Chip plants carry 200 mm wafers between tools in an open cassette, where dust or a rattling wafer spoils them. They need a transparent, bottom-opening pod (SMIF) that keeps one loaded cassette in still, clean air and opens on their existing load ports. People carry it by hand and an overhead gripper lifts it by a top plate. The port clamps the rim, unlocks the door with two turning pins, then lowers door and cassette together.

Staff must see the wafers. Nothing may scrape near them, and no metal, silicone or coating may face them. Charge on the cassette must drain to the port. The pod is washed every 90 days. This is a premium product: cleanliness comes before price.

The maker is a plastics moulder. Assembly is by hand in a small cleanroom, and its tools take at most two side actions.

| Item | Target or limit |
|---|---|
| Volume | 10,000 a year |
| Empty mass | 2.6 kg at most |
| Width, height | 340, 325 mm at most |
| Port guides round the rim | 283.42 × 292.96 mm |
| Port door, pod's door within | 261.86 × 271.42 mm |
| Cassette seat over port | 20.7 ± 0.25 mm |
| Drive pins | two, 3.175 × 9.14 high, on a 26.72 mm circle; turn 86° |
| Locating pins | three, 6.35 × 16.26 high, at (±91.69, 116.59) and (0, −115.19) mm |
| Unlocking torque | 0.8 N·m at most; withstands 1.7; holds itself with 0.25 |
| Cassette | 2 kg full, 203 mm high; crossbar 7 mm, rails 110.6 mm apart |
| Hold on the 25 wafers | 2.5 to 12 N in all, edges only; 7 mm clear when open |
| Gripper plate | 142 mm square, conical socket |
| Lifting load | 100 N on the plate; 100 N on the hand-holds together |
| Filtered breathing | 40 ml/s at 150 Pa |
| Surface under cassette | 10⁵ to 10¹² Ω/square |
| Drying | 60 °C |

**Design reasoning**

**What the port leaves me**

Heights are measured from the port plate. The cassette seat at 20.7 mm fixes the door's thickness, and the latch has to fit inside it. With 2.5 mm walls above and below, 15.7 mm remains. The drive pins reach only 9.14 mm up, so the latch's hub must lie low.

The rim has to fit between the port's guides and its door, a ring about 10.8 mm wide. I make the rim 282.8 × 292.2 mm, which leaves 0.31 and 0.38 mm a side. The door is 261.4 × 270.8 mm with about 0.8 mm of gap round it.

The cassette's top stands at 223.7 mm. The roof goes to 251 mm, which leaves room for a hold-down. The gripper plate's underside is at 286 mm, so its fingers have 35 mm over the roof.

**What pulls the door down**

When the pod is carried, the latch holds the cassette (20 N), the seal (allowed 16 N), the hold-down (10 N), the retainer (3 N) and the door itself, which weighs less than the whole pod's 23 N. That is under 72 N. I design for 80 N, or 40 N on each of two latch arms.

**Choices weighed**

| Question | Taken | Rejected, and why |
|---|---|---|
| Latch | arms slide out unloaded, then rock down onto the sills | bolts that wedge as they slide: the tips rub under full load at every opening |
| Seal | thin bending lip | solid strip squeezed 10% by a 0.84 mm edge: 2.5 MPa × 0.1 × 0.84 × 990 mm ≈ 210 N, against 80 N of latch force |
| Wafer hold | bar that swings in and rises with the wafers | fixed spring fingers on the wall: every wafer edge rubs past them |
| Cover | moulded PC | formed from sheet: the shell has 4.5 times its plan area, so a 3.2 mm average wall needs a sheet over 14 mm thick |
| Finger room | recesses in the cover's sides | plain sides: the same 27 mm of finger room makes the pod about 330 mm wide, close to the 340 limit |

**A latch that does not scrape**

The port's pins turn an acetal hub. From open, its two tracks push the arms out by 7 mm, with the tips about 0.5 mm above the sills. Over the next 26° two ramps lift the arms' inner ends by 4.7 mm. Each arm rocks 3° under the door's ledge, and its four tips press down.

The tips bear 12.5 mm from the rocker and the nose about 91 mm from it, so the nose takes 40 × 12.5 / 91 = 5.5 N. The ramp slopes at 19°. At a friction of 0.4 the two ramps need 2 × 5.5 × tan(19° + 22°) × 34 mm ≈ 0.33 N·m. Friction at the springs and pivot brings my estimate to 0.6 N·m for locking. Unlocking starts against the springs' notches, up to 0.5 N·m, and the friction of the loaded noses, so I estimate 0.7 N·m for it.

Both ends of the tracks are dwells, so load on an arm cannot turn the hub. Two PEEK leaf springs drop into notches at both ends and keep the hub in line with the port's pins. Lugs stop the hub 1.5° past each end. At 1.7 N·m each lug takes 1.7 / (2 × 0.0415) = 20 N if they share. The housing's hollow stop pegs then see about 12 MPa, or 25 MPa if one takes it all.

**Seal and breathing**

The cover's knife edge bends a 1 mm TPE lip by 1.6 mm. As a plain beam 4.6 mm long, the lip gives about 10 N round the door; the allowance of 16 N covers stiffer corners. I expect the door's sag and the arms' yield to take about 0.5 mm, which leaves 1.1 mm of bend.

Two bought 47 mm ePTFE membranes cover two vents in the door's top, one in its back half and one in its front half. Air passes on through the latch's room, so latch dust stays on the outer side of the filters. A 39 mm vent, less its bars, leaves only about 1,000 of its membrane's 1,735 mm² open, so by area the membrane's 50 ml/s falls to 50 × 1,000 / 1,735 = 29 ml/s. One alone would miss the 40 ml/s asked; together they pass about 2 × 29 = 58 ml/s.

**Holding wafers and cassette**

The retainer bar hangs on two equal links, 19 mm long, and a wheel in its foot meets the rising door. Over the last 11.1 mm the bar rises with the wafers and swings in by 10.7 mm. It would go 2.5 mm past their edges; the links' beams bend instead. Each beam gives 48 × 3700 × 25 / 140³ = 1.6 N/mm, so the pair gives about 7 N after play.

Three PC fingers press the cassette's top. Each is 12 × 3 mm and 55 mm long: 3 × 2350 × 27 / 55³ × 3 mm = 3.4 N, or 10 N together.

**Cover and lifting points**

The shell has about 3,100 cm² of surface, so at 3.2 mm it weighs about 1.2 kg. A 4 mm wall would add 0.3 kg and use up the mass limit. All bosses are blind, so no screw opens a path into the clean room.

The handles sit on pillars in corner recesses. The grip is 30 mm outside the screws, so 50 N makes 1.5 N·m. Sockets 22 mm deep take this on the pillars, at about 750 / 116 = 6.5 MPa at each pillar's root.

**Materials and tools**

At 10,000 a year every shaped piece is injection moulded.

| Piece | Material | What the tool asks |
|---|---|---|
| Dome | clear PC | even wall, recesses open upward, two slides for latch windows, two unscrewing cores |
| Door housing, door plate | carbon-filled PC | 1.5 mm ribs on 2.5 mm walls, openings along the pull |
| Robot flange, handles | carbon-filled PC | cored posts; grip slots on one slide |
| Hub | acetal | tracks and ramps along the pull |
| Latch arms | carbon-filled PEEK | ribs open up and down |
| Detent springs, links, bar, wheel | PEEK | hot tool, open snap seats |
| Retainer frame | PC | two slides |
| Hold-down | PC | even 3 mm section |
| Gasket | TPE | gates on the foot, off the sealing line |

Bought parts are the two membranes, a PET label and 23 screws. The 21 outside the clean space are stainless tapping screws. The two inside are M5 PEEK screws in moulded threads, so no metal faces the wafers. No piece is silicone or coated, but the adhesive on label and membranes must be ordered silicone-free.

**Order of assembly**

1. Wash and dry the pieces.
2. Turn the housing over; lay in arms, hub and springs; screw on the plate.
3. Press in the gasket; stick on membranes and label.
4. Snap links, bar and wheel into the retainer frame.
5. Press the hold-down into the dome; screw in the retainer, then the handles and flange.
6. Draw the latch in, join door and dome, turn the hub shut.

**Check against the brief**

| Target | Verdict |
|---|---|
| 10,000 a year | suits moulding; tools not costed |
| Mass 2.6 kg | met, 2.3 kg |
| Width 340, height 325 mm | met, 307 and 292 mm |
| Rim and door outlines | nominal met, 282.8 × 292.2 and 261.4 × 270.8 mm; the door has only 0.46 mm to spare, so moulding spread is to be tested |
| Seat 20.7 ± 0.25 mm | nominal met; flatness to be tested |
| Drive pins | met: holes 3.46 mm narrowing to 3.31, turn 86° |
| Locating pins | met: holes 7.2 mm above the lead-in, 6.9 at the pin's tip |
| Torque 0.8 N·m | estimate 0.7; to be tested |
| Withstand 1.7 N·m | 25 MPa at worst in a stop peg; to be tested |
| Hold 0.25 N·m | estimate 0.35 to 0.5; to be tested |
| Cassette fit | met: notch 7.3 mm, 110 mm over the guides |
| Wafer force | estimate 7 N; to be tested |
| Wafer clearance 7 mm | met, 8.2 mm |
| Gripper plate | met, 142 mm square with conical socket |
| Lifting loads | 25 N a flange post, 6.5 MPa in the handle pillars; roof and grips to be tested |
| Breathing | estimate 58 ml/s for the pair of membranes: each is rated 50 ml/s at 150 Pa, but passes about 29 ml/s in the door, where the vent's rim and bars cover part of it; the pair to be tested there |
| Surface resistance | filled PC chosen for it; to be tested, with the path from cassette to port |
| Drying at 60 °C | to be tested on seal and springs |
| Washing every 90 days | not shown: how the latch's room drains, and what the detergent does to PC at the screws, are to be tested |
| Wafers in sight | met: clear dome, 140 mm between the retainer's uprights, crossed only by its slim bar and links |

Weak spots still open:
- The clear dome is plain PC and can hold charge; only the door is meant to drain. Whether the dome must too is to be asked of the buyer; it would then need a clear dissipative plastic.
- The lip has only 1.1 mm of bend left in a carried pod, so a warped door would leak first at the middle of a side. The warp it can bear is to be worked out before release.
- The hold-down stays bent while the pod is shut and will relax, so it is a yearly spare. The force left after a year is to be worked out; if too low, the fingers must be thicker.
- The retainer's pivots turn dry inside the clean space; whether they shed particles is to be tested. If they do, flexing hinges must replace them.
- A draft of 0.6° on a polished core this deep makes ejection delicate; the moulder must agree to it, or the draft must grow, before steel is cut.

design.py (build123d, millimetres) builds the pieces and their assembly, and ends with product, the parts list, where each made piece names the folder of its shop programs. Its other words: bodies: what moves as one, the first standing still; joins: how the copies of a body hold; joints: a tree, each at 0 in the pose drawn; after: joints that move first; holds_by: the pair that keeps a setting, or hand, or load; flexible: thin and springy; stops: copies that meet at the end of a range; loops: pins that close a linkage; followers: pushed along until they touch; order: each copy with the way it comes from, and how far; show: about six seconds of the product at work; comes_out: pulls right out; pushed: stays until it is moved on; bends: pressed aside as the other moves; carries: the load of its use; yearly: how many are made in a year; spec: the ratings, loads, sizes and flows of such a product; turn: leaves its place by turning; aside: pushed off its place meanwhile; tolerances: datums, sizes and fits that matter, by piece. Part 1 of 2:

FILE: design.py
"""SMIF pod for one cassette of 200 mm wafers: a clear dome, latched onto the door that carries the cassette."""
from math import acos, asin, cos, degrees, radians, sin, tan

from build123d import *


DRAFT, RIB_DRAFT = 1, 0.5
PLAY = 0.3  # of moulded running fits


def polar(radius, angle):
    return radius * cos(radians(angle)), radius * sin(radians(angle))


def pair(x, y):
    return [(x, y), (-x, y)]


def four(x, y):
    return pair(x, y) + pair(x, -y)


# Load port, SEMI E19.4. Outlines are given by their half width in x; all are LONGER in y.
LONGER = 9.4
RIM, RIM_R = 141.4, 22  # inside the port's guides, 283.42 x 292.96
DOOR, DOOR_R = 130.7, 13.5  # within the port door, 261.86 x 271.42
SEAT = 20.7  # the cassette stands so high over the port
DRIVE_CIRCLE, DRIVE_HOLE, DRIVE_START, SWING = 26.72, 3.4, 16, 86  # drive pins of 3.175
OVERRUN = 1.5  # of the hub past each end of the swing, for the port's tolerance
REGISTERS = [*pair(91.69, 116.59), (0, -115.19)]  # registration pins of 6.35 x 16.26
REGISTER_HOLE, REGISTER_D, LEAD_IN = 7.2, 11.5, 1.2
WAFER_D, CASSETTE_H = 200, 203  # SEMI E1 cassette
CROSSBAR_W, H_BAR_W = 7, 110.6  # its H-bar: the crossbar, and the room between the two rails

# Dome
WALL, ROOF, EDGE_R, DOME_DRAFT = 3.2, 251, 5.5, 0.6
DOME, DOME_R = 128.4, 24  # outside, at the shoulder
SHOULDER, RIM_TOP = 20, 23
DOOR_GAP, SKIRT, RIM_WALL, RIM_RIB = 0.8, 2.8, 2.4, 1.7
FRONT_RIBS, SIDE_RIBS = (0, 65, 108), (0, 68, 117)
LATCH_X, TIP_PITCH = FRONT_RIBS[1], 15
WINDOW_W, WINDOW_H, SILL = 8, 8, 6
GUSSET_H, GUSSET_W, GUSSET_T = 15, 8, 2
EYE, CORNER_LEDGE, CORNER_R = (115, 120), 138, 11  # the corner recesses take the handles' eyes
RECESS_X, RECESS_Y, RECESS_LEDGE, RECESS_R, LEDGE_R = 115.5, 60, 129, 8, 4  # room for the fingers behind the grips
POSTS, BOSS_TOP, BOSS_D = four(52, 48), 254, 10.5  # the flange's posts
FIELD, FIELD_Z, ROOF_RIB = (148, 222), 246, 1.9  # the sunk middle of the roof
PAD = 237  # inner end of the roof's bosses
HANGER, HANGER_BOSS_D, THREAD_Z = (79, 113), 11.5, PAD + 2  # the retainer's screws
STUDS, STUD_D, STUD_L = [*pair(75, -120), (0, -70)], 4, 9.5  # the hold-down's studs
GATE_CAP_D = 20

# Seal and breather
BEAD_W, BEAD_H = 1.8, 1.8  # the dome's knife edge
SEAL = -WALL + BEAD_W / 2  # the sealing line, from the dome's outside
DECK, LEDGE_Z = SEAL - 7, 15.5  # the edge of the door's deck, and the ledge round it that carries the gasket
GASKET_H, FOOT_W, LIP_T, LIP_END = 4.3, 2.4, 1, SEAL + 2.6
FOOT_SLOT, FOOT_SLOT_H, KERB_W = 2, 2.3, 1.3  # squeezes the gasket's foot
FILTER, VENTS, VENT_D, VENT_BAR = (47, 0.3), [(0, 76), (0, -76)], 39, 2.5

# Door: ribs, screws and orientation pins
DOOR_WALL, DOOR_RIB, RIB_Z, SLEEVE_Z, SCREW_BOSS_D = 2.5, 1.5, 2.7, 0.3, 6.4
CEILING = SEAT - DOOR_WALL
RIBS_X, RIBS_Y = (80, 110), (50, 116)
DOOR_SCREWS = [(0, 0), *four(RIBS_X[0], RIBS_Y[0]), *four(RIBS_X[1], RIBS_Y[1]), *four(45, RIBS_Y[1])]
CUP_D, CUP_WALL, CUP_DEPTH, CUP_TOP = 7, 2, 2.8, 4.8
KEYS, KEY_D, KEY_TAPER = pair(124.7, -129.4), 5, 5  # orientation pins
GUIDE_W, GUIDE_L, GUIDE_H, GUIDE_LAND, GUIDE_FLARE = 10, 58, 9, 3, 3
GUIDE_X = (H_BAR_W - GUIDE_W) / 2 - PLAY
DISH_D, DISH_DEPTH = 14, 0.5  # in the middle of the deck
LABEL, LABEL_AT = (22, 61, 0.15), (-106.5, -67)

# Latch. From shut, the hub first lets the arms rock free of the sills, then draws them in.
CLAMPED, FREE = 6, 32  # the hub's angles at which the rocking begins and ends
CAM_SHUT, STROKE, CAM_BEND = 30.5, 7, 10  # the track's radius when shut, its fall, and the bend that leads into the fall
DRAWN_IN = FREE + degrees(acos((CAM_SHUT - STROKE - CAM_BEND) / (CAM_SHUT - CAM_BEND)))
CAM_PIN, TRACK_W, RAMP_W = 4.3, 4.7, 2.6
RAMP_R = CAM_SHUT + TRACK_W / 2 + RAMP_W
HUB_R, HUB_Z, HUB_T, HUB_TOP, PIVOT_D, THRUST_D = 37.5, 2.8, 3, 12.5, 10, 24
ARM_T, ARM_RIB, ARM_RIB_H, NOSE_W, STEM_W, TIP_W, TIP_ROOT, TIP_END = 3, 2, 3, 8, 16, 5, 134.5, 141.5
FORK_W, HEEL = TIP_PITCH + TIP_W, RAMP_R + STROKE + 1.5
ROCK, ROCKER_R, ROCKER_W = 3, 6, 2.5
FULCRUM = (0, 125, LEDGE_Z - DOOR_WALL - ROCKER_R - 0.05)  # the rockers bear under the ledge
ARM_Z = SILL + (TIP_ROOT - FULCRUM[1]) * tan(radians(ROCK))  # underside of the level arm's web
ARM_TOP, KEEL_Z, KEEL_H = ARM_Z + ARM_T + ARM_RIB_H, ARM_Z + ARM_T, 1  # the nose's keel lies on the track's wall
RAMP_H = (FULCRUM[1] - RAMP_R) * tan(radians(ROCK))
LUG_W, LUG_R, STOP_D, STOP_R = 6, 43, 6, 41.5
DETENT_DEPTH, DETENT_FLANK = 1.4, 30
LEAF_L, LEAF_T, BUMP_R, LEAF_PRELOAD = 62, 1.5, 2, 0.7
LEAF_X = HUB_R - DETENT_DEPTH + BUMP_R / cos(radians(DETENT_FLANK)) - LEAF_PRELOAD
LEAF_H = CEILING - DOOR_WALL - 2 * PLAY

# Robot flange
FLANGE, FLANGE_Z, FLANGE_T, FLANGE_RIM, FLANGE_CORNER = 142, 286, 3, 3, 12
SOCKET_D, SOCKET_MOUTH, SOCKET_BORE = 55, 49, 45
POST_D, POST_SEAT, COUNTERBORE = 13.5, 285.5, 9.6
NOTCHES = {0: (0, 50), 90: (0,), 180: (-30, 50), 270: (-33, 0)}  # along each edge, from the front one round
NOTCH_W, NOTCH_D, KEY_SLOT = 14, 6.5, 16
FLANGE_RIB, FLANGE_RIB_H, FIN_W, FIN_H = 2, 6, 16, 19
DIMPLES, DIMPLE_D = [(-35, -56), (-22, -56)], 8
RIDGE, RIDGE_AT, RIDGE_ANGLE = (17, 2.4), (61, -39), 38

# Handle
HANDLE_Z, HANDLE_TOP, EYE_D, EYE_SEAT, EYE_FLOOR = 149, 179, 18, 174.5, 171
HANDLE_WALL, ARM_X, GRIP_X, GRIP_OUT, GRIP_Y, GRIP_R, EYE_FACE = 4, 129, 142.5, 153.5, 68, 8, 56
SLOT_H, SLOT_PITCH, SLOT_Z, GRIP_RIB, GRIP_RIB_PITCH = 3.4, 6.2, 154.5, 2.4, 43.5
SOCKET = (11.6, 10.7)  # snug on the dome's pillar across the grip, a slot along it
SHELF_Y, SHELF_Z = 78, SLOT_Z + SLOT_PITCH + SLOT_H / 2

# Wafer retainer: a bar on two equal, springy links in a frame
UPRIGHT_X, UPRIGHT_W, UPRIGHT_FRONT, FRAME_Z, FRAME_T, TIE_W = 70, 16, 104, 42, 2.5, 12
PIVOT_Y, PIVOT_ZS, JOURNAL_L = 121.5, (70, 190), 4
LINK_L, LINK_T, BEAM_W, CRANK_W, ROD_D, ROD_L = 19, 2.4, 5, 18, 3, 12
LINK_OPEN, LINK_SHUT, LINK_MOST = 22, 70, 78  # from plumb: door out, door in, upper stop
ROD_Y, ROD_DROP = PIVOT_Y - LINK_L * sin(radians(LINK_SHUT)), LINK_L * cos(radians(LINK_SHUT))
OVERTRAVEL = 2.5  # of the bar past the wafers' edge; play takes 0.5 of it, and the links' beams spring by the rest, at 3.5 N/mm
BAR_T, BAR_TOP, BAR_LEAD, WHEEL_D, WHEEL_T = 4, 206, (2.5, 15), 10, 3
JAW_T, JAW_L, BARB, MOUTH_L, GATEWAY = 1.4, 10, 0.8, 4, 4  # the snap forks of bar and frame
BAR_BACK = (ROD_D + PLAY) / 2 + JAW_T  # behind the rods
WHEEL_Z = SEAT + WHEEL_D / 2

# Cassette hold-down
HOLD_T, HOLD_W, FINGER_L, HOLD_SQUEEZE = 3, 12, 55, 3
CRUSH_D, CRUSH = 1.2, 0.2  # the ribs on its studs, and how far their roots stand over the hole

# Screws: diameter, length, head diameter, head height, point length, tip diameter
FLANGE_SCREW, HANDLE_SCREW = (4.2, 45, 8, 3.5, 3.4, 0.8), (4.2, 19, 8, 3.5, 3.4, 0.8)
DOOR_SCREW, HANGER_SCREW = (2.9, 13, 5.5, 2.4, 2.3, 0.6), (5, 16, 9.5, 3.7, 0.6, 3.8)
PILOT, CLEAR, SMALL_PILOT, SMALL_CLEAR = 3.8, 4.9, 2.6, 3.6  # pilots of 0.9 d at the mouth, for PC

SUB = Mode.SUBTRACT


def drafted(sketch, wide, narrow, angle=DRAFT):
    """The sketch at height wide, drawn in by the draft toward height narrow."""
    prisms = [Solid.extrude_taper(face, face.normal_at() * abs(narrow - wide), angle) for face in sketch.faces()]
    return Pos(0, 0, wide) * Part([p if p.center().Z * (narrow - wide) > 0 else p.mirror(Plane.XY) for p in prisms])


def peg(d, wide, narrow, angle=DRAFT):
    with BuildSketch() as plan:
        Circle(d / 2)
    return drafted(plan.sketch, wide, narrow, angle)


def block(length, width, wide, narrow, angle=RIB_DRAFT):
    with BuildSketch() as plan:
        Rectangle(length, width)
    return drafted(plan.sketch, wide, narrow, angle)


def outline(half, radius, grow=0):
    with BuildSketch() as plan:
        RectangleRounded(2 * (half + grow), 2 * (half + grow) + LONGER, radius + grow)
    return plan.sketch


def band(inner, outer, wide, narrow, angle=DRAFT):
    """A ring that runs parallel with the dome's foot, from inner to outer outside it."""
    shrink = abs(narrow - wide) * tan(radians(angle))
    with BuildPart() as ring:
        add(drafted(outline(DOME, DOME_R, outer), wide, narrow, angle))
        add(drafted(outline(DOME, DOME_R, inner + shrink), narrow, wide, angle), mode=SUB)
    return ring.part


def back_wall(z):
    """y of the inside of the dome's back wall."""
    return DOME + LONGER / 2 - WALL - (z - SHOULDER) * tan(radians(DOME_DRAFT))


def recess(x, y, length, width, radius, ledge, inset):
    """The steel that forms a recess of the dome, open upward; x, y is its inner corner on the ledge."""
    grow = inset + (ROOF + 10 - ledge) * tan(radians(DOME_DRAFT))
    with BuildPart() as steel:
        with BuildSketch(mode=Mode.PRIVATE) as plan, Locations((x + length / 2, y + width / 2)):
            RectangleRounded(length + 2 * grow, width + 2 * grow, radius + grow)
        add(drafted(plan.sketch, ROOF + 10, ledge - inset, DOME_DRAFT))
        fillet(steel.edges().group_by(Axis.Z)[0], LEDGE_R + inset)
        mirror(about=Plane.YZ)
    return steel.part


def dome_body(inset):
    """The dome's outside, or with inset = WALL the room in it."""
    corner = recess(EYE[0] - CORNER_R, EYE[1] - CORNER_R, 60, 60, CORNER_R, CORNER_LEDGE, inset)
    side = recess(RECESS_X, -RECESS_Y, 60, 2 * RECESS_Y, RECESS_R, RECESS_LEDGE, inset)
    with BuildPart() as body:
        add(drafted(outline(DOME, DOME_R, -inset), SHOULDER, ROOF - inset, DOME_DRAFT))
        add([corner, Rot(0, 0, 180) * corner, side], mode=SUB)
        fillet([e for e in body.edges(Select.NEW) if e.center().Z < ROOF - inset - 1], EDGE_R - inset)
        fillet(body.faces().sort_by(Axis.Z)[-1].edges(), EDGE_R - 0.5 - inset)
        with BuildSketch(mode=Mode.PRIVATE) as field:
            RectangleRounded(FIELD[0] + 2 * inset, FIELD[1] + 2 * inset, 5 + inset)
        add(drafted(field.sketch, ROOF - inset, FIELD_Z - inset, 5), mode=SUB)
        fillet(body.faces().filter_by(Plane.XY).filter_by_position(Axis.Z, FIELD_Z - inset - 1, FIELD_Z).sort_by(Axis.Z)[0].edges(), 0.8 + inset)
    return body.part


def windows():
    """The four latch windows through the back of the rim."""
    with BuildSketch() as panes, Locations(pair(LATCH_X, SILL + WINDOW_H / 2)), Locations(pair(TIP_PITCH / 2, 0)):
        Rectangle(WINDOW_W, WINDOW_H)
    inner, flare = DOOR + LONGER / 2, 12 * tan(radians(RIB_DRAFT))
    return Plane.XZ * drafted(offset(panes.sketch, flare, kind=Kind.INTERSECTION, mode=Mode.PRIVATE), -inner - 12, -inner, RIB_DRAFT)


def make_dome():
    with BuildPart() as dome:
        # rim: a skirt round the door, tied by ribs to an outer wall at the front and back
        add(drafted(outline(RIM, RIM_R), SHOULDER, 0, RIB_DRAFT))
        add(drafted(outline(RIM, RIM_R), SHOULDER, RIM_TOP))
        fillet(dome.edges().group_by(Axis.Z)[-1], 1.5)
        with BuildSketch(mode=Mode.PRIVATE) as pockets:
            add(outline(RIM, RIM_R, -RIM_WALL))
            Rectangle(2 * RIM + 4, 2 * SIDE_RIBS[-1])
            add(outline(DOOR, DOOR_R, DOOR_GAP + SKIRT), mode=SUB)
            with Locations([at for x in FRONT_RIBS for at in pair(x, 0)]):
                Rectangle(RIM_RIB, 3 * RIM, mode=SUB)
            with Locations([(0, side * y) for y in SIDE_RIBS for side in (1, -1)]):
                Rectangle(3 * RIM, RIM_RIB, mode=SUB)
        add(drafted(pockets.sketch, 0, SHOULDER, RIB_DRAFT), mode=SUB)
        add(drafted(outline(DOOR, DOOR_R, DOOR_GAP), 0, SHOULDER, RIB_DRAFT), mode=SUB)
        add(drafted(outline(DOOR, DOOR_R, DOOR_GAP + LEAD_IN), 0, 3, 30), mode=SUB)  # lead-in for the door
        add([windows(), Rot(0, 0, 180) * windows()], mode=SUB)
        with Locations(KEYS):
            add(peg(KEY_D + 1.2, RIM_TOP, SHOULDER), mode=SUB)
        # shell, with gussets over the latches and pillars for the handles
        add(dome_body(0))
        fillet(dome.edges(Select.NEW).filter_by_position(Axis.Z, RIM_TOP - 0.1, RIM_TOP + 0.1), 1.2)
        with BuildSketch(Plane.YZ, mode=Mode.PRIVATE) as gusset:
            foot = DOME + LONGER / 2 - 1
            Polygon((foot, RIM_TOP), (foot + GUSSET_W, RIM_TOP), (foot + 2, RIM_TOP + GUSSET_H), (foot, RIM_TOP + GUSSET_H), align=None)
        for x, side in four(LATCH_X, 1):
            fin = extrude(gusset.sketch, GUSSET_T, both=True, mode=Mode.PRIVATE) & block(GUSSET_T, 3 * RIM, RIM_TOP, RIM_TOP + GUSSET_H)
            add(Pos(x, 0) * Rot(0, 0, 90 - 90 * side) * fin)
        with Locations(four(*EYE)):
            add(peg(BOSS_D + 0.3, CORNER_LEDGE - WALL, EYE_FLOOR, RIB_DRAFT))
        fillet(dome.edges(Select.NEW).filter_by_position(Axis.Z, CORNER_LEDGE - 0.1, CORNER_LEDGE + 0.1), 1.2)
        add(dome_body(WALL), mode=SUB)
        add(band(-WALL, BEAD_W - WALL, SHOULDER, SHOULDER - BEAD_H, 15))  # knife edge
        floor = EYE_SEAT - HANDLE_SCREW[1] - 1
        with Locations(four(*EYE)):
            add([peg(PILOT, EYE_FLOOR, floor, RIB_DRAFT), peg(5, CORNER_LEDGE - 2 * WALL, floor - 2.5, RIB_DRAFT)], mode=SUB)
            add(peg(CLEAR, EYE_FLOOR, EYE_FLOOR - 1, 30), mode=SUB)
        # roof: ribs across the sunk field, and blind bosses for flange, retainer and hold-down
        post_x, post_y = POSTS[0]
        with Locations(pair(post_x, 0)):
            add(block(ROOF_RIB, 2 * post_y, FIELD_Z, ROOF))
        with Locations((0, -post_y), (0, post_y)):
            add(block(FIELD[0] + 1, ROOF_RIB, FIELD_Z, ROOF))
        add(peg(GATE_CAP_D, FIELD_Z, BOSS_TOP, 20))  # hollow cap for the sprue
        add(peg(GATE_CAP_D - 1.5 * WALL, FIELD_Z - WALL, BOSS_TOP - WALL, 20), mode=SUB)
        with Locations(POSTS):
            add([peg(BOSS_D, FIELD_Z, BOSS_TOP), peg(BOSS_D, FIELD_Z - WALL, PAD)])
            add([peg(PILOT, BOSS_TOP, POST_SEAT - FLANGE_SCREW[1] - 0.8, RIB_DRAFT), peg(CLEAR, BOSS_TOP, BOSS_TOP - 1, 30)], mode=SUB)
        with Locations(pair(*HANGER)):
            add([peg(HANGER_BOSS_D, ROOF, BOSS_TOP), peg(HANGER_BOSS_D, ROOF - WALL, PAD)])
            add([peg(HANGER_SCREW[0] + 2 * PLAY, PAD, THREAD_Z), peg(HANGER_SCREW[0], THREAD_Z, ROOF, 0)], mode=SUB)
        for at, roof in zip(STUDS, (ROOF, ROOF, FIELD_Z)):
            with Locations(at):
                add(peg(STUD_D + 5, roof - WALL, PAD))
        with Locations(STUDS[2]):
            add(peg(STUD_D + 5, FIELD_Z, ROOF - 1.5))
        with Locations(STUDS):
            add(peg(STUD_D, PAD, PAD + STUD_L + 0.6, RIB_DRAFT), mode=SUB)
    return dome.part


def make_robot_flange():
    """Like the conveyor flange of SEMI E47.1: position notches in the middle of the edges, orientation notches beside them."""
    floor, top = FLANGE_Z + FLANGE_T, FLANGE_Z + FLANGE_T + FLANGE_RIM
    post_x, post_y = POSTS[0]
    with BuildSketch() as plan:
        Rectangle(FLANGE, FLANGE)
        chamfer(plan.vertices(), FLANGE_CORNER)
        for turn, places in NOTCHES.items():
            with Locations([Rot(0, 0, turn) * Pos(at, -FLANGE / 2) for at in places]):
                Trapezoid(NOTCH_W, NOTCH_D, 48, align=(Align.CENTER, Align.MIN), mode=SUB)
        with Locations((0, FLANGE / 2)):
            Trapezoid(NOTCH_W - 2, KEY_SLOT, 80, rotation=180, align=(Align.CENTER, Align.MIN), mode=SUB)
    with BuildSketch() as tray:
        add(plan.sketch)
        offset(amount=-2)
        Circle(SOCKET_D / 2, mode=SUB)
    with BuildSketch(Plane.XZ) as fin:
        knee, tip = FLANGE_Z - FLANGE_RIB_H, FLANGE_Z - FIN_H
        Polygon(*pair(FIN_W, FLANGE_Z), (5 - FIN_W, knee), *pair(-5, tip), (FIN_W - 5, knee), align=None)
    gusset = extrude(fin.sketch, FLANGE_RIB, both=True) & block(3 * FIN_W, FLANGE_RIB, FLANGE_Z, BOSS_TOP)
    with BuildPart() as flange:
        add(drafted(plan.sketch, FLANGE_Z, top))
        add(drafted(tray.sketch, top, floor, 0), mode=SUB)
        with Locations((0, 0, FLANGE_Z)):
            Cone(SOCKET_BORE / 2, SOCKET_MOUTH / 2, top - FLANGE_Z, align=(Align.CENTER, Align.CENTER, Align.MIN), mode=SUB)
        with Locations(DIMPLES):
            add(peg(DIMPLE_D, floor, floor - 0.5), mode=SUB)
        with Locations([Pos(at) * Rot(0, 0, turn) for at, turn in zip(pair(*RIDGE_AT), (-RIDGE_ANGLE, RIDGE_ANGLE))]):
            add(block(*RIDGE, floor, floor + 1.5, 10))
        with Locations((0, post_y), (0, -post_y)):
            add(block(2 * post_x, FLANGE_RIB, FLANGE_Z, knee))
        with Locations(pair(post_x, 0)):
            add(block(FLANGE_RIB, 2 * post_y, FLANGE_Z, knee))
        with Locations(POSTS):
            add([peg(POST_D, FLANGE_Z, BOSS_TOP, RIB_DRAFT), gusset, Rot(0, 0, 90) * gusset])
            add([peg(COUNTERBORE, floor, POST_SEAT), peg(CLEAR + 0.5, BOSS_TOP, POST_SEAT, RIB_DRAFT)], mode=SUB)
    return flange.part


def handle_slots():
    """The slots that core out the grip and the eyes, from outside."""
    out = GRIP_OUT + 5
    rows = [(0, SLOT_Z + k * SLOT_PITCH) for k in range(4)]
    with BuildSketch() as grip:
        with Locations(rows):
            Rectangle(2 * (GRIP_Y - HANDLE_WALL - 1), SLOT_H)
        with GridLocations(GRIP_RIB_PITCH, 0, 3, 1):
            Rectangle(GRIP_RIB, 3 * HANDLE_TOP, mode=SUB)
    with BuildSketch() as eyes, Locations(rows), Locations(pair(EYE[1] + 1, 0)):
        Rectangle(14, SLOT_H + 0.3)
    return [Plane.YZ * drafted(grip.sketch, out, GRIP_X + 3, RIB_DRAFT), Plane.YZ * drafted(eyes.sketch, out, EYE[0] + EYE_D / 2 - 0.5, RIB_DRAFT)]


def make_handle():
    (x, y), outer = EYE, ARM_X + HANDLE_WALL
    with BuildSketch() as plan:
        with BuildLine():
            eye = CenterArc(EYE, EYE_D / 2, EYE_FACE, 270 - EYE_FACE)
            corner = (outer, (eye @ 0).Y - (outer - (eye @ 0).X) / tan(radians(EYE_FACE)))
            FilletPolyline(eye @ 1, (ARM_X, (eye @ 1).Y), (ARM_X, GRIP_Y - HANDLE_WALL), (GRIP_X, GRIP_Y - HANDLE_WALL), (GRIP_X, 0), radius=2.5)
            Polyline((GRIP_X, 0), (GRIP_OUT, 0), (GRIP_OUT, GRIP_Y - GRIP_R))
            RadiusArc((GRIP_OUT, GRIP_Y - GRIP_R), (GRIP_OUT - GRIP_R, GRIP_Y), -GRIP_R)
            FilletPolyline((GRIP_OUT - GRIP_R, GRIP_Y), (outer, GRIP_Y), corner, eye @ 0, radius=2)
        make_face()
        mirror(about=Plane.XZ)
    with BuildSketch() as shelf:
        with BuildLine():
            Polyline((GRIP_OUT - 0.5, SHELF_Y), (GRIP_OUT - 0.5, GRIP_Y - GRIP_R), (GRIP_OUT - 6, GRIP_Y - 2), (outer - 2, GRIP_Y - 2), (outer - 2, y - 2))
            TangentArc((GRIP_OUT - 0.5, SHELF_Y), (outer - 2, y - 2), tangent=(0, 1))
        make_face()
        mirror(about=Plane.XZ)
    with BuildSketch() as socket:
        SlotOverall(*SOCKET, rotation=90)
    with BuildPart() as handle:
        add([drafted(plan.sketch, SHELF_Z, HANDLE_TOP), drafted(plan.sketch, SHELF_Z, HANDLE_Z)])
        fillet(handle.edges().group_by(Axis.Z)[-1] + handle.edges().group_by(Axis.Z)[0], 1)
        with BuildSketch(Plane.XZ):  # the grip's rounded back
            with BuildLine():
                top = RadiusArc((GRIP_OUT - 5.5, HANDLE_TOP + 1), (GRIP_OUT, SHELF_Z + 4), 30)
                bottom = RadiusArc((GRIP_OUT, SHELF_Z - 1), (GRIP_OUT - 7, HANDLE_Z - 1), 20)
                Line(top @ 1, bottom @ 0)
                Polyline(bottom @ 1, (GRIP_OUT + 2, HANDLE_Z - 1), (GRIP_OUT + 2, HANDLE_TOP + 1), top @ 0)
            make_face()
        extrude(amount=y, both=True, mode=SUB)
        add(handle_slots(), mode=SUB)
        add(drafted(shelf.sketch, SHELF_Z, SHELF_Z + SLOT_PITCH - SLOT_H))
        with Locations((x, y), (x, -y)):
            add([peg(COUNTERBORE, HANDLE_TOP, EYE_SEAT), peg(CLEAR, EYE_FLOOR, EYE_SEAT), drafted(socket.sketch, HANDLE_Z, EYE_FLOOR, RIB_DRAFT)], mode=SUB)
    return handle.part


def latch_ways():
    """The notches in the housing's ribs and wall that guide the latch arms and give them room to rock."""
    with BuildPart() as ways:
        with Locations((0, RIBS_Y[0]), (0, -RIBS_Y[0])):
            add(block(STEM_W + 2 * PLAY, 6, DOOR_WALL, ARM_TOP + RAMP_H))
        for y, top in ((RIBS_Y[1], ARM_TOP + 1), (DOOR + LONGER / 2 - 1, ARM_Z + ARM_T + 0.6)):
            with Locations(four(LATCH_X, y)):
                add(block(FORK_W + 4 * PLAY, 6, DOOR_WALL, top))
    return ways.part


def guides(inset):
    """The cassette's guides, or with inset = DOOR_WALL their cores. The H-bar's crossbar drops into the notches, and its rails over the outer flanks."""
    low, top = SEAT - 2 * inset, SEAT + GUIDE_H - inset
    with BuildPart() as guide:
        with BuildSketch(Plane.YZ):
            near, far = (CROSSBAR_W + PLAY) / 2 + inset, GUIDE_L / 2 - inset
            Polygon((near, low), (far, low), (far - GUIDE_FLARE, top), (near + GUIDE_FLARE, top), (near + 0.1, SEAT + GUIDE_LAND), align=None)
        extrude(amount=GUIDE_X + GUIDE_W)
        with BuildSketch(Plane.XZ):
            near, far = GUIDE_X - GUIDE_W / 2 + inset, GUIDE_X + GUIDE_W / 2 - inset
            Polygon((near, low), (far, low), (far - 0.1, SEAT + GUIDE_LAND), (far - GUIDE_FLARE + inset / 2, top), (near + 0.5, top), align=None)
        extrude(amount=GUIDE_L, both=True, mode=Mode.INTERSECT)
        mirror(about=Plane.XZ)
        mirror(about=Plane.YZ)
    return guide.part


def make_door_housing():
    stop_angle = 90 - SWING / 2 - OVERRUN - degrees(asin((LUG_W + STOP_D) / 2 / STOP_R))
    seat_x = LEAF_X + LEAF_T / 2 - 0.1  # the detent springs bear on the outer sides of their seats
    with BuildPart() as inside:
        with Locations([at for x in RIBS_X for at in pair(x, 0)]):
            add(block(DOOR_RIB, 3 * DOOR, CEILING, RIB_Z))
        with Locations([(0, side * y) for y in RIBS_Y for side in (1, -1)]):
            add(block(3 * DOOR, DOOR_RIB, CEILING, RIB_Z))
        with Locations(DOOR_SCREWS):
            add(peg(SCREW_BOSS_D, CEILING, CUP_TOP, RIB_DRAFT))
            add(peg(CUP_D + 2 * (CUP_WALL + PLAY), DOOR_WALL, CUP_TOP), mode=SUB)
        with Locations(REGISTERS):
            add(peg(REGISTER_D, CEILING, SLEEVE_Z, RIB_DRAFT))
        add(peg(THRUST_D, CEILING, HUB_TOP + PLAY))  # the hub's thrust ring and pivot
        add(peg(THRUST_D - 2 * DOOR_RIB, HUB_TOP, CEILING), mode=SUB)
        add(peg(PIVOT_D + 0.1, CEILING, CUP_TOP, RIB_DRAFT))
        with Locations(four(*polar(STOP_R, stop_angle))):
            add(peg(STOP_D + 0.2, CEILING, RIB_Z, RIB_DRAFT))
            add(peg(STOP_D / 2, RIB_Z, CEILING, RIB_DRAFT), mode=SUB)
        with Locations(four(seat_x, LEAF_L / 2 - 0.5)):
            add(block(LEAF_T + PLAY + 3, 5, CEILING, RIB_Z))
        with Locations(pair(seat_x, 0)):
            add(block(LEAF_T + PLAY + 0.2, LEAF_L + 2 * PLAY, RIB_Z, CEILING), mode=SUB)
    with BuildPart() as room:
        add(drafted(outline(DOOR, DOOR_R, -DOOR_WALL), DOOR_WALL, LEDGE_Z - DOOR_WALL))
        add(drafted(outline(DOME, DOME_R, DECK - DOOR_WALL), LEDGE_Z - DOOR_WALL, CEILING))
    with BuildSketch() as vent:
        Circle(VENT_D / 2)
        for turn in (0, 90):
            Rectangle(2 * VENT_D, VENT_BAR, rotation=turn, mode=SUB)
    with BuildPart() as housing:
        add(drafted(outline(DOOR, DOOR_R), DOOR_WALL, LEDGE_Z))
        chamfer(housing.edges().group_by(Axis.Z)[-1], 0.8)
        add(drafted(outline(DOME, DOME_R, DECK), LEDGE_Z, SEAT))
        fillet(housing.edges().group_by(Axis.Z)[-1], 0.8)
        add(band(DECK + FOOT_SLOT, DECK + FOOT_SLOT + KERB_W, LEDGE_Z, LEDGE_Z + FOOT_SLOT_H, RIB_DRAFT))
        with Locations(KEYS):
            add(peg(KEY_D, LEDGE_Z, RIM_TOP, KEY_TAPER))
        add(guides(0))
        add([room.part, guides(DOOR_WALL), peg(DISH_D, SEAT, SEAT - DISH_DEPTH, 45)], mode=SUB)
        add(inside.part & (room.part + block(2 * DOOR, 2 * DOOR, DOOR_WALL, 0)))
        add(latch_ways(), mode=SUB)
        with Locations(four(LATCH_X, RIBS_Y[1] + STROKE / 2)):  # ribs carry the ledge's underside on over the drawn-in rockers
            add(block(DOOR_RIB, STROKE, CEILING, LEDGE_Z - DOOR_WALL))
        with Locations(DOOR_SCREWS):
            add(peg(SMALL_PILOT, CUP_TOP, CEILING, RIB_DRAFT), mode=SUB)
        with Locations(REGISTERS):
            add([peg(REGISTER_HOLE, 0, CEILING, RIB_DRAFT), peg(REGISTER_HOLE + 2 * LEAD_IN, SLEEVE_Z, SLEEVE_Z + 3, 30)], mode=SUB)
        with Locations(VENTS):
            add([peg(FILTER[0] + 1, SEAT, SEAT - FILTER[1]), drafted(vent.sketch, CEILING, SEAT)], mode=SUB)
    return housing.part


def make_door_plate():
    with BuildPart() as plate:
        add(drafted(outline(DOOR, DOOR_R), DOOR_WALL, 0))
        with Locations(four(LATCH_X, FULCRUM[1])):  # rails under the arms' rockers
            add(block(FORK_W - 3 * ARM_RIB, DOOR_RIB, DOOR_WALL, ARM_Z - 0.1))
        with Locations(DOOR_SCREWS):
            add(peg(CUP_D + 2 * CUP_WALL, DOOR_WALL, CUP_TOP))
            add([peg(CUP_D, 0, CUP_DEPTH), peg(SMALL_CLEAR, CUP_DEPTH, CUP_TOP)], mode=SUB)
        with Locations(REGISTERS):
            add(peg(REGISTER_D + 0.5, 0, DOOR_WALL), mode=SUB)
        with BuildSketch():
            for start in (DRIVE_START, DRIVE_START + 180):
                with BuildLine(mode=Mode.PRIVATE) as path:
                    CenterArc((0, 0), DRIVE_CIRCLE / 2, start, SWING)
                SlotArc(path.edge(), DRIVE_HOLE + 1.4)
        extrude(amount=DOOR_WALL, mode=SUB)
    return plate.part


def track(width):
    """The way of an arm's pin over the hub, from shut to open."""
    with BuildSketch() as plan:
        with BuildLine(mode=Mode.PRIVATE) as way:
            CenterArc((0, 0), CAM_SHUT, 90 + OVERRUN, -FREE - OVERRUN)
            bend = CenterArc(polar(CAM_SHUT - CAM_BEND, 90 - FREE), CAM_BEND, 90 - FREE, FREE - DRAWN_IN)
            rest = CenterArc((0, 0), CAM_SHUT - STROKE, 90 - DRAWN_IN, DRAWN_IN - SWING - OVERRUN)
            Line(bend @ 1, rest @ 0)
        SlotArc(way.wire(), width)
    return plan.sketch


def ramp():
    """The bank that walls a track, higher than the arm's pin can lift, whichever way up the door lies. At the shut end it rises and lifts the nose."""
    top = KEEL_Z + RAMP_H
    with BuildPart() as bank:
        add(drafted(track(TRACK_W + 2 * RAMP_W), HUB_Z + HUB_T, top, RIB_DRAFT))
        half = CAM_SHUT * sin(radians(FREE - CLAMPED) / 2)
        with BuildSketch(Plane.XZ.rotated((0, 0, -(FREE + CLAMPED) / 2))) as slope:
            Polygon((half, KEEL_Z), (HUB_R, KEEL_Z), (HUB_R, top + 1), (-2 * half, top + 1), (-2 * half, top), (-half, top), align=None)
            fillet(slope.vertices().filter_by(lambda v: abs(v.X + half) < 0.1), 8)
        extrude(amount=-HUB_R, mode=SUB)
    return bank.part


def make_cam_hub():
    low, flare = DOOR_WALL + 0.05, 2 * (CEILING - KEEL_Z) * tan(radians(RIB_DRAFT))
    with BuildPart() as hub:
        with BuildSketch(Plane.XY.offset(HUB_Z)) as plan:
            Circle(HUB_R)
            for start in (0, -SWING):
                with PolarLocations(HUB_R - DETENT_DEPTH, 2, start):
                    Polygon((0, 0), polar(4, DETENT_FLANK - 90), polar(4, 90 - DETENT_FLANK), align=None, mode=SUB)
            fillet(plan.vertices(), 1.5)
            Rectangle(2 * LUG_R, LUG_W, rotation=90 - SWING / 2)
        extrude(amount=HUB_T)
        with PolarLocations(0, 2):
            add(ramp())
            add(drafted(track(TRACK_W + flare), CEILING, HUB_Z, RIB_DRAFT), mode=SUB)
        add([peg(PIVOT_D + 7, HUB_Z, low), peg(PIVOT_D + 5.5, HUB_Z, HUB_TOP), Rot(0, 0, DRIVE_START) * block(DRIVE_CIRCLE, 2, HUB_Z, HUB_TOP)])
        add([peg(PIVOT_D + PLAY + 0.1, HUB_TOP, CUP_TOP, RIB_DRAFT), peg(CUP_D + 2 * CUP_WALL + 1, low, CUP_TOP + PLAY)], mode=SUB)
        with PolarLocations(DRIVE_CIRCLE / 2, 2, DRIVE_START):
            add(peg(DRIVE_HOLE + 4, HUB_Z, HUB_TOP))
            add([peg(DRIVE_HOLE + 0.08, HUB_Z, HUB_TOP, RIB_DRAFT), peg(DRIVE_HOLE + 1.8, HUB_Z, HUB_Z + 0.9, 45)], mode=SUB)
    return hub.part


def make_latch_arm():
    """Lying level. A ribbed lever: lifting its nose rocks it under the ledge, and its four tips press on the sills."""
    inner, outer, knee, low = LATCH_X - FORK_W / 2, LATCH_X + FORK_W / 2, RIBS_Y[1] - 8, ARM_Z - ARM_RIB_H
    waist = RIBS_Y[0] + STROKE + 4
    with BuildSketch() as plan:
        Polygon((0, HEEL), (STEM_W / 2, HEEL), (STEM_W / 2, waist), (outer, knee - 6), (outer, TIP_END), (inner, TIP_END), (inner, knee), (0, knee), align=None)
        Polygon((0, waist + 12), (inner - 12, knee - 9), (0, knee - 9), align=None, mode=SUB)
        mirror(about=Plane.YZ)
        fillet([v for v in plan.vertices() if v.Y < TIP_END - 1], 3)
    web, crown = offset(plan.sketch, -ARM_RIB), Pos(0, 0, FULCRUM[2]) * Cylinder(ROCKER_R, FORK_W, rotation=(0, 90, 0))
    with BuildPart() as arm:
        add([drafted(plan.sketch, KEEL_Z, ARM_TOP, RIB_DRAFT), drafted(plan.sketch, KEEL_Z, low, RIB_DRAFT)])
        add([drafted(web, ARM_TOP, ARM_Z + ARM_T, RIB_DRAFT), drafted(web, low, ARM_Z, RIB_DRAFT)], mode=SUB)
        with BuildSketch(Plane.XY.offset(low)), Locations(pair(LATCH_X, TIP_END)):
            RectangleRounded(TIP_PITCH - TIP_W, 2 * (TIP_END - TIP_ROOT) + 1, 1)
        extrude(amount=ARM_TOP, mode=SUB)
        with BuildSketch(Plane.YZ):  # the ribs run out toward the heel and the tips, which lie flat on the sills once rocked
            full, flat, bevel = FULCRUM[1] + 1.5, TIP_ROOT - 2, tan(radians(ROCK))
            Polygon((HEEL, low), (waist + 6, low), (waist - 6, ARM_Z), (HEEL, ARM_Z), align=None)
            Polygon((full, ARM_TOP), (flat, ARM_Z + ARM_T), (TIP_END, ARM_Z + ARM_T), (TIP_END, ARM_TOP), align=None)
            Polygon((full, low), (TIP_END, low), (TIP_END, ARM_Z + 1.3), (TIP_END - 1.5, ARM_Z + (TIP_END - 1.5 - TIP_ROOT) * bevel),
                    (TIP_ROOT, ARM_Z), (flat, ARM_Z), align=None)
        extrude(amount=outer, both=True, mode=SUB)
        with Locations(pair(LATCH_X, FULCRUM[1])):  # rockers
            add(block(FORK_W - ARM_RIB, ROCKER_W, ARM_Z + ARM_T, LEDGE_Z) & crown)
        with BuildSketch(Plane.XZ.offset(-HEEL - 1)):  # the nose rides on the ramp with its round keel
            with BuildLine():
                arc = ThreePointArc((-NOSE_W / 2, KEEL_Z + KEEL_H), (0, KEEL_Z), (NOSE_W / 2, KEEL_Z + KEEL_H))
                Polyline(arc @ 1, *pair(NOSE_W / 2 - 0.1, ARM_TOP), arc @ 0)
            make_face()
        extrude(amount=HEEL + 1 - CAM_SHUT)
        with Locations((0, CAM_SHUT)):  # the pin is tapered, so that it can rock in the track
            add([peg(CAM_PIN, KEEL_Z, HUB_Z + 0.1, ROCK), peg(CAM_PIN, KEEL_Z, ARM_TOP)])
    return arm.part


def make_detent_spring():
    with BuildPart() as leaf:
        with BuildSketch(Plane.XZ):
            Circle(BUMP_R)
            Rectangle(LEAF_L, 2 * BUMP_R, align=(Align.CENTER, Align.MAX), mode=SUB)
            Rectangle(LEAF_L, LEAF_T, align=(Align.CENTER, Align.MAX))
        extrude(amount=LEAF_H / 2, both=True)
    return leaf.part


def make_gasket():
    """A lip seal of low-outgassing TPE, 50 Shore A: its solid foot is squeezed in the door's slot, and its lip reaches out under the knife edge."""
    # as moulded: fitted, the foot is a sixth thinner, and the knife edge bends the lip down by 1.6 with about 16 N
    with BuildPart() as gasket:
        add([band(DECK, DECK + FOOT_W, 0, GASKET_H, 0), band(DECK, LIP_END, GASKET_H - LIP_T, GASKET_H, 0)])
        add(band(DECK + FOOT_SLOT - 0.2, SEAL, 0, 0.8, 45), mode=SUB)  # the foot's lead-in
    return gasket.part


def make_breather():
    with BuildPart() as membrane:
        Cylinder(FILTER[0] / 2, FILTER[1], align=(Align.CENTER, Align.CENTER, Align.MAX))
    return membrane.part


def make_hold_down():
    """Three spring fingers that press on the cassette's top, unbent in the empty pod; three studs with crush ribs hold them."""
    (stud_x, front), (_, middle), low = STUDS[0], STUDS[2], PAD - HOLD_T
    with BuildPart() as spring:
        with BuildSketch(Plane.XY.offset(low)) as plan:
            for y, half in ((front, stud_x), (middle, FINGER_L)):
                with Locations((0, y)):
                    SlotCenterToCenter(2 * half, HOLD_W)
            with Locations((0, (front + middle + FINGER_L) / 2)):
                SlotCenterToCenter(middle + FINGER_L - front, HOLD_W, rotation=90)
            fillet([v for v in plan.vertices() if 1 < abs(v.X) < HOLD_W and v.Y < middle + HOLD_W], 5)
        extrude(amount=HOLD_T)
        with Locations(*pair(FINGER_L, middle), Pos(0, middle + FINGER_L) * Rot(0, 0, 90)):
            add(block(2.4, 8, low, SEAT + CASSETTE_H - HOLD_SQUEEZE, DRAFT))
        fillet(spring.edges().group_by(Axis.Z)[0].group_by(SortBy.LENGTH)[-1], 0.8)
        with Locations(STUDS):
            add(peg(STUD_D - PLAY, PAD, PAD + STUD_L, RIB_DRAFT))
            with PolarLocations((STUD_D - CRUSH_D) / 2 + CRUSH, 3):
                add(peg(CRUSH_D, PAD, PAD + STUD_L - 1, 2))
    return spring.part


def fork():
    """The cut that leaves a snap seat for a rod, open toward -y, with a gateway toward +x.
    The load goes into the seat's solid back and its lip on -x; the jaw on +x only keeps the rod in."""
    seat, lip, beyond = (ROD_D + PLAY) / 2, (ROD_D - BARB) / 2, -MOUTH_L - GATEWAY
    with BuildSketch() as cut:
        Circle(seat)
        Polygon((-lip, 0), (-lip, -seat - 0.5), (-seat, -MOUTH_L), (-seat, beyond), (BAR_BACK + JAW_T, beyond), (BAR_BACK + JAW_T, -MOUTH_L),
                (seat + 0.4, -MOUTH_L), (lip, -seat - 0.5), (lip, -seat), (seat, -seat), (seat, 0), align=None)
        with Locations((seat - JAW_T / 2, (JAW_L - JAW_T) / 2)):  # a slit frees the jaw
            SlotOverall(JAW_L + JAW_T, JAW_T, rotation=90)
    return cut.sketch


def upright():
    """The frame's right side, a channel that lies on its web: x, y, z here are the pod's y, z, x. Its back bears on the dome's wall."""
    ear = PAD - FRAME_T
    with BuildSketch() as plan:
        Polygon((UPRIGHT_FRONT, FRAME_Z), (back_wall(FRAME_Z), FRAME_Z), (back_wall(PAD), PAD), (UPRIGHT_FRONT, PAD), align=None)
    with BuildSketch() as channel:
        Polygon((UPRIGHT_FRONT + FRAME_T, 0), (back_wall(0) - FRAME_T, 0), (back_wall(ear) - FRAME_T, ear), (UPRIGHT_FRONT + FRAME_T, ear), align=None)
    with BuildSketch() as bearings, Locations([(PIVOT_Y, z) for z in PIVOT_ZS]):  # a link goes in from behind and snaps upward
        add(fork().mirror(Plane.YZ))
        with Locations((-BAR_BACK - JAW_T / 2, (JAW_L - MOUTH_L - JAW_T) / 2)):
            SlotOverall(JAW_L + MOUTH_L + JAW_T, JAW_T, rotation=90)
        with Locations((0, -MOUTH_L)):
            Rectangle(UPRIGHT_W, GATEWAY, align=(Align.MIN, Align.MAX))
    with BuildPart() as side:
        add(drafted(plan.sketch, 0, UPRIGHT_W, RIB_DRAFT))
        add(drafted(channel.sketch, UPRIGHT_W, FRAME_T, RIB_DRAFT), mode=SUB)
        with BuildSketch(Plane.XZ.offset(-PAD)), Locations((HANGER[1], HANGER[0] - UPRIGHT_X)):  # open slot for the screw
            radius = HANGER_SCREW[0] / 2 + PLAY
            Circle(radius)
            Polygon(*pair(radius, 0), (-radius - 0.5, UPRIGHT_W), (radius + 0.5, UPRIGHT_W), align=None)
        extrude(amount=2 * FRAME_T, mode=SUB)
        extrude(bearings.sketch, UPRIGHT_W, dir=(0, 0, 1), taper=-RIB_DRAFT, mode=SUB)
    return side.part


def frame_opening():
    """The room between the frame's uprights."""
    return block(2 * UPRIGHT_X + 0.5, 4 * PAD, 2 - UPRIGHT_FRONT, -back_wall(0))


def make_retainer_frame():
    """Lying on its back: x, y, z here are the pod's x, z, -y. Two ties join the uprights; a tongue on the upper one stops the bar."""
    stop = BAR_TOP + ROD_DROP - LINK_L * cos(radians(LINK_MOST))
    with BuildPart() as frame:
        add(Plane((UPRIGHT_X, 0, 0), x_dir=(0, 0, -1), z_dir=(1, 0, 0)) * upright())
        mirror(about=Plane.YZ)
        add(frame_opening(), mode=SUB)
        face = FRAME_T - back_wall(PAD)
        for z in (FRAME_Z, stop):
            with Locations((0, z + TIE_W / 2)):
                add(block(2 * UPRIGHT_X + FRAME_T, TIE_W, face - FRAME_T, face))
        with Locations((0, stop + FRAME_T / 2 + 0.05)):
            add(block(TIE_W, FRAME_T, face, 2 - UPRIGHT_FRONT))
    return frame.part


def make_link():
    """A crank on a slender beam, which is the retainer's spring. With the door out, the bar's back rests on the end of the crank's slot."""
    rest = LINK_L - (BAR_BACK + LINK_T / 2 * cos(radians(LINK_OPEN))) / sin(radians(LINK_OPEN))
    with BuildPart() as link:
        with BuildSketch() as plan:
            Rectangle(2 * (UPRIGHT_X - PLAY), BEAM_W)
            Polygon(*pair(CRANK_W / 2, 0), *pair(-ROD_L / 2, LINK_L), align=None)
            fillet([v for v in plan.vertices() if abs(v.X) < CRANK_W and 0 < v.Y < BEAM_W], 3)
            with Locations((0, rest)):
                Rectangle(BAR_T + PLAY + 0.1, LINK_L, align=(Align.CENTER, Align.MIN), mode=SUB)
        extrude(amount=LINK_T / 2, both=True)
        with Locations(pair(UPRIGHT_X, 0)):
            Cylinder(ROD_D / 2, 2 * JOURNAL_L, rotation=(0, 90, 0))
        with Locations((0, LINK_L)):
            Cylinder(ROD_D / 2, ROD_L + 1, rotation=(0, 90, 0))
    return link.part


def make_retainer_bar():
    """Lying on its side: x, y, z here are the pod's y, z, x. The links push down into two forks that open upward, the wheel up into one that opens downward."""
    face, foot, back = WAFER_D / 2 - OVERTRAVEL, WHEEL_Z - MOUTH_L + 0.2, ROD_Y + BAR_BACK
    with BuildPart() as bar:
        with BuildSketch():  # its foot is cut back, for a wafer that stands proud
            Polygon((face + BAR_LEAD[0], foot), (back, foot), (back, BAR_TOP), (face, BAR_TOP), (face, foot + BAR_LEAD[1]), align=None)
        extrude(amount=BAR_T, taper=RIB_DRAFT)
        with BuildSketch():
            with Locations((ROD_Y, WHEEL_Z)):
                add(fork())
            with Locations([(ROD_Y, z - ROD_DROP) for z in PIVOT_ZS]):
                add(fork().mirror(Plane.XZ))
        extrude(amount=BAR_T, taper=-RIB_DRAFT, mode=SUB)
    return bar.part


def make_wheel():
    with BuildPart() as wheel:
        with BuildSketch():
            inner = (BAR_T + PLAY) / 2
            Polygon((0, 0), (inner + WHEEL_T, 0), (inner + WHEEL_T - 0.2, WHEEL_D / 2), (inner + 0.15, WHEEL_D / 2), (inner, ROD_D / 2), (0, ROD_D / 2), align=None)
            mirror(about=Plane.YZ)
        revolve(axis=Axis.X)
    return wheel.part


def make_label():
    with BuildPart() as label:
        with BuildSketch():
            RectangleRounded(*LABEL[:2], 1)
        extrude(amount=LABEL[2])
    return label.part


def make_screw(d, length, head_d, head_h, point, tip_d):
    # pan head; its cross recess is two plain slots
    with BuildPart() as screw:
        Cylinder(head_d / 2, head_h, align=(Align.CENTER, Align.CENTER, Align.MIN))
        fillet(screw.edges().group_by(Axis.Z)[-1], head_h / 2)
        Cylinder(d / 2, length - point, align=(Align.CENTER, Align.CENTER, Align.MAX))
        with Locations((0, 0, point - length)):
            Cone(tip_d / 2, d / 2, point, align=(Align.CENTER, Align.CENTER, Align.MAX))
        with Locations((0, 0, head_h)):
            for turn in (0, 90):
                Box(d, d / 5, head_h, rotation=(0, 0, turn), mode=SUB)
    return screw.part

if __name__ == "__main__":
    handle, arm, leaf, link, breather = make_handle(), make_latch_arm(), make_detent_spring(), make_link(), make_breather()
    flange_screw, handle_screw, door_screw, hanger_screw = (make_screw(*s) for s in (FLANGE_SCREW, HANDLE_SCREW, DOOR_SCREW, HANGER_SCREW))
    both, flip, on_side = (Rot(0, 0, 0), Rot(0, 0, 180)), Rot(180, 0, 0), Location(Plane.YZ)
    leaf_place = Location(Plane((LEAF_X, 0, (DOOR_WALL + CEILING) / 2), x_dir=(0, -1, 0), z_dir=(-1, 0, 0)))
    rocked = Pos(FULCRUM) * Rot(-ROCK, 0, 0) * Pos(-Vector(FULCRUM))
    assembly = Compound(children=[
        make_door_housing(),  # Door housing-1
        make_door_plate(),  # Door plate-1
        make_cam_hub(),  # Cam hub-1
        *[turn * rocked * arm for turn in both],  # Latch arm
        *[turn * leaf_place * leaf for turn in both],  # Detent spring
        Pos(0, 0, LEDGE_Z) * make_gasket(),  # Gasket-1
        *[Pos(x, y, SEAT) * breather for x, y in VENTS],  # Breather filter
        *[Pos(x, y, CUP_DEPTH) * flip * door_screw for x, y in DOOR_SCREWS],  # Door screw
        Pos(*LABEL_AT, SEAT) * make_label(),  # Label-1
        make_dome(),  # Dome-1
        make_robot_flange(),  # Robot flange-1
        *[Pos(x, y, POST_SEAT) * flange_screw for x, y in POSTS],  # Flange screw
        *[turn * handle for turn in both],  # Handle
        *[Pos(x, y, EYE_SEAT) * handle_screw for x, y in four(*EYE)],  # Handle screw
        make_hold_down(),  # Hold-down-1
        Location(Plane.XZ) * make_retainer_frame(),  # Retainer frame-1
        *[Pos(x, y, PAD - FRAME_T - 0.1) * flip * hanger_screw for x, y in pair(*HANGER)],  # Retainer screw
        *[Pos(0, PIVOT_Y, z) * Rot(270 - LINK_SHUT, 0, 0) * link for z in PIVOT_ZS],  # Link
        Pos(-BAR_T / 2, 0, 0) * on_side * make_retainer_bar(),  # Retainer bar-1
        Pos(0, ROD_Y, WHEEL_Z) * make_wheel(),  # Wheel-1
    ])


def copies(piece, count):
    return [f"{piece}-{k + 1}" for k in range(count)]


UP, DOWN, ACROSS, LIFT = [0, 0, 1], [0, 0, -1], [1, 0, 0], 230
UNLATCHED = {"cam": SWING, "back latch.slide": STROKE, "front latch.slide": STROKE}
RAISED, HANGING = LINK_SHUT - LINK_MOST, LINK_SHUT - LINK_OPEN
ROLLING = [  # the wheel rolls on the door while the dome rises by the links' drop
    {"retainer": turn, "lift": LINK_L * cos(radians(LINK_SHUT - turn)) - ROD_DROP,
     "wheel": degrees((ROD_Y - PIVOT_Y + LINK_L * sin(radians(LINK_SHUT - turn))) / (WHEEL_D / 2))} for turn in range(0, HANGING + 1, 8)]
BLACK, GREY, NATURAL = "black plastic", "#303233 plastic", "#e9e5d0 plastic"
product = {
    "name": "200 mm SMIF wafer pod",
    "yearly": 10000,
    "pieces": {  # ESD stands for the carbon-filled grades
        "Dome": {"folder": "dome", "material": "PC", "finish": "clear"},
        "Robot flange": {"folder": "robot_flange", "material": "PC ESD", "finish": BLACK},
        "Handle": {"folder": "handle", "material": "PC ESD", "finish": BLACK},
        "Door housing": {"folder": "door_housing", "material": "PC ESD", "finish": GREY},
        "Door plate": {"folder": "door_plate", "material": "PC ESD", "finish": GREY},
        "Cam hub": {"folder": "cam_hub", "material": "acetal (POM)", "finish": BLACK},
        "Latch arm": {"folder": "latch_arm", "material": "PEEK ESD", "finish": BLACK},
        "Detent spring": {"folder": "detent_spring", "material": "PEEK", "finish": NATURAL, "flexible": True},
        "Gasket": {"folder": "gasket", "material": "TPE", "finish": "black rubber"},
        "Hold-down": {"folder": "hold_down", "material": "PC", "finish": "clear"},
        "Retainer frame": {"folder": "retainer_frame", "material": "PC", "finish": NATURAL},
        "Link": {"folder": "link", "material": "PEEK", "finish": NATURAL},
        "Retainer bar": {"folder": "retainer_bar", "material": "PEEK", "finish": NATURAL},
        "Wheel": {"folder": "wheel", "material": "PEEK", "finish": NATURAL},
        "Label": {"bought": "blank cleanroom label 61 x 22, self-adhesive", "material": "PET", "finish": "white plastic", "grams": 0.3},
        "Breather filter": {"bought": "ePTFE membrane vent 47 mm, 0.1 um, 50 ml/s at 150 Pa, on a PET carrier with adhesive ring", "material": "PET", "finish": GREY, "grams": 0.3},
        "Flange screw": {"bought": "TAPPING 4.2x45", "material": "stainless steel 304"},
        "Handle screw": {"bought": "TAPPING 4.2x19", "material": "stainless steel 304"},
        "Door screw": {"bought": "TAPPING 2.9x13", "material": "stainless steel 304"},
        "Retainer screw": {"bought": "ISO7045 M5x16", "material": "PEEK", "finish": NATURAL},
    },
    "bodies": {
        "door": ["Door housing-1"],
        "hub": ["Cam hub-1"],
        "back arm": ["Latch arm-1"],
        "front arm": ["Latch arm-2"],
        "dome": ["Dome-1", "Robot flange-1", "Hold-down-1", "Retainer frame-1", *copies("Handle", 2),
                 *copies("Flange screw", 4), *copies("Handle screw", 4), *copies("Retainer screw", 2)],
        "lower link": ["Link-1"],
        "upper link": ["Link-2"],
        "bar": ["Retainer bar-1"],
        "wheel": ["Wheel-1"],
    },
    "joins": [["Gasket-1", "Door housing-1", "press"], ["Hold-down-1", "Dome-1", "press"],
              *[[sheet, "Door housing-1", "glue"] for sheet in ("Label-1", *copies("Breather filter", 2))],
              *[["Retainer frame-1", link, "snap"] for link in copies("Link", 2)],
              *[["Retainer bar-1", other, "snap"] for other in ("Link-1", "Link-2", "Wheel-1")]],
    "joints": [
        {"name": "cam", "type": "hinge", "on": "door", "moves": "hub", "at": [0, 0, HUB_Z], "axis": UP, "range": [-OVERRUN, SWING + OVERRUN],
         "holds_by": ["Detent spring-1", "Cam hub-1"]},
        *[{"name": f"{end} latch", "type": "turn-slide", "on": "door", "moves": f"{end} arm", "at": [0, side * FULCRUM[1], FULCRUM[2]],
           "axis": [0, -side, 0], "about": [side, 0, 0], "range": {"turn": [0, ROCK], "slide": [-PLAY, STROKE]}} for end, side in (("back", 1), ("front", -1))],
        {"name": "lift", "type": "slide", "on": "door", "moves": "dome", "at": [0, 0, SHOULDER], "axis": UP, "range": [0, LIFT], "after": UNLATCHED,
         "comes_out": True, "holds_by": "hand"},  # at a port the dome is clamped and an elevator lowers the door
        {"name": "retainer", "type": "hinge", "on": "dome", "moves": "lower link", "at": [0, PIVOT_Y, PIVOT_ZS[0]], "axis": ACROSS, "range": [RAISED, HANGING],
         "after": {**UNLATCHED, "lift": 20}, "holds_by": "load"},  # no drive of its own: the door lifts and holds it by the wheel, and its weight drops it
        {"name": "upper link", "type": "hinge", "on": "bar", "moves": "upper link", "at": [0, ROD_Y, PIVOT_ZS[1] - ROD_DROP], "axis": ACROSS, "range": [RAISED, HANGING]},
        {"name": "bar", "type": "hinge", "on": "lower link", "moves": "bar", "at": [0, ROD_Y, PIVOT_ZS[0] - ROD_DROP], "axis": ACROSS, "range": [-HANGING, -RAISED]},
        {"name": "wheel", "type": "hinge", "on": "bar", "moves": "wheel", "at": [0, ROD_Y, WHEEL_Z], "axis": ACROSS},
    ],
    "loops": [{"between": ["dome", "upper link"], "at": [0, PIVOT_Y, PIVOT_ZS[1]], "axis": ACROSS}],
    "followers": [
        {"joint": "back latch.slide", "between": ["Latch arm-1", "Cam hub-1"], "pushed": True},
        {"joint": "front latch.slide", "between": ["Latch arm-2", "Cam hub-1"], "pushed": True},
        {"joint": "back latch.turn", "between": ["Latch arm-1", "Cam hub-1"], "toward": 1},
        {"joint": "front latch.turn", "between": ["Latch arm-2", "Cam hub-1"], "toward": 1},
    ],
    "stops": [
        *[{"joint": "cam", "at": end, "between": ["Cam hub-1", "Door housing-1"]} for end in (-OVERRUN, SWING + OVERRUN)],
        {"joint": "retainer", "at": RAISED, "between": ["Retainer bar-1", "Retainer frame-1"]},
        {"joint": "retainer", "at": HANGING, "between": ["Retainer bar-1", "Link-1"]},
    ],
    "bends": [[spring, "Cam hub-1"] for spring in copies("Detent spring", 2)],
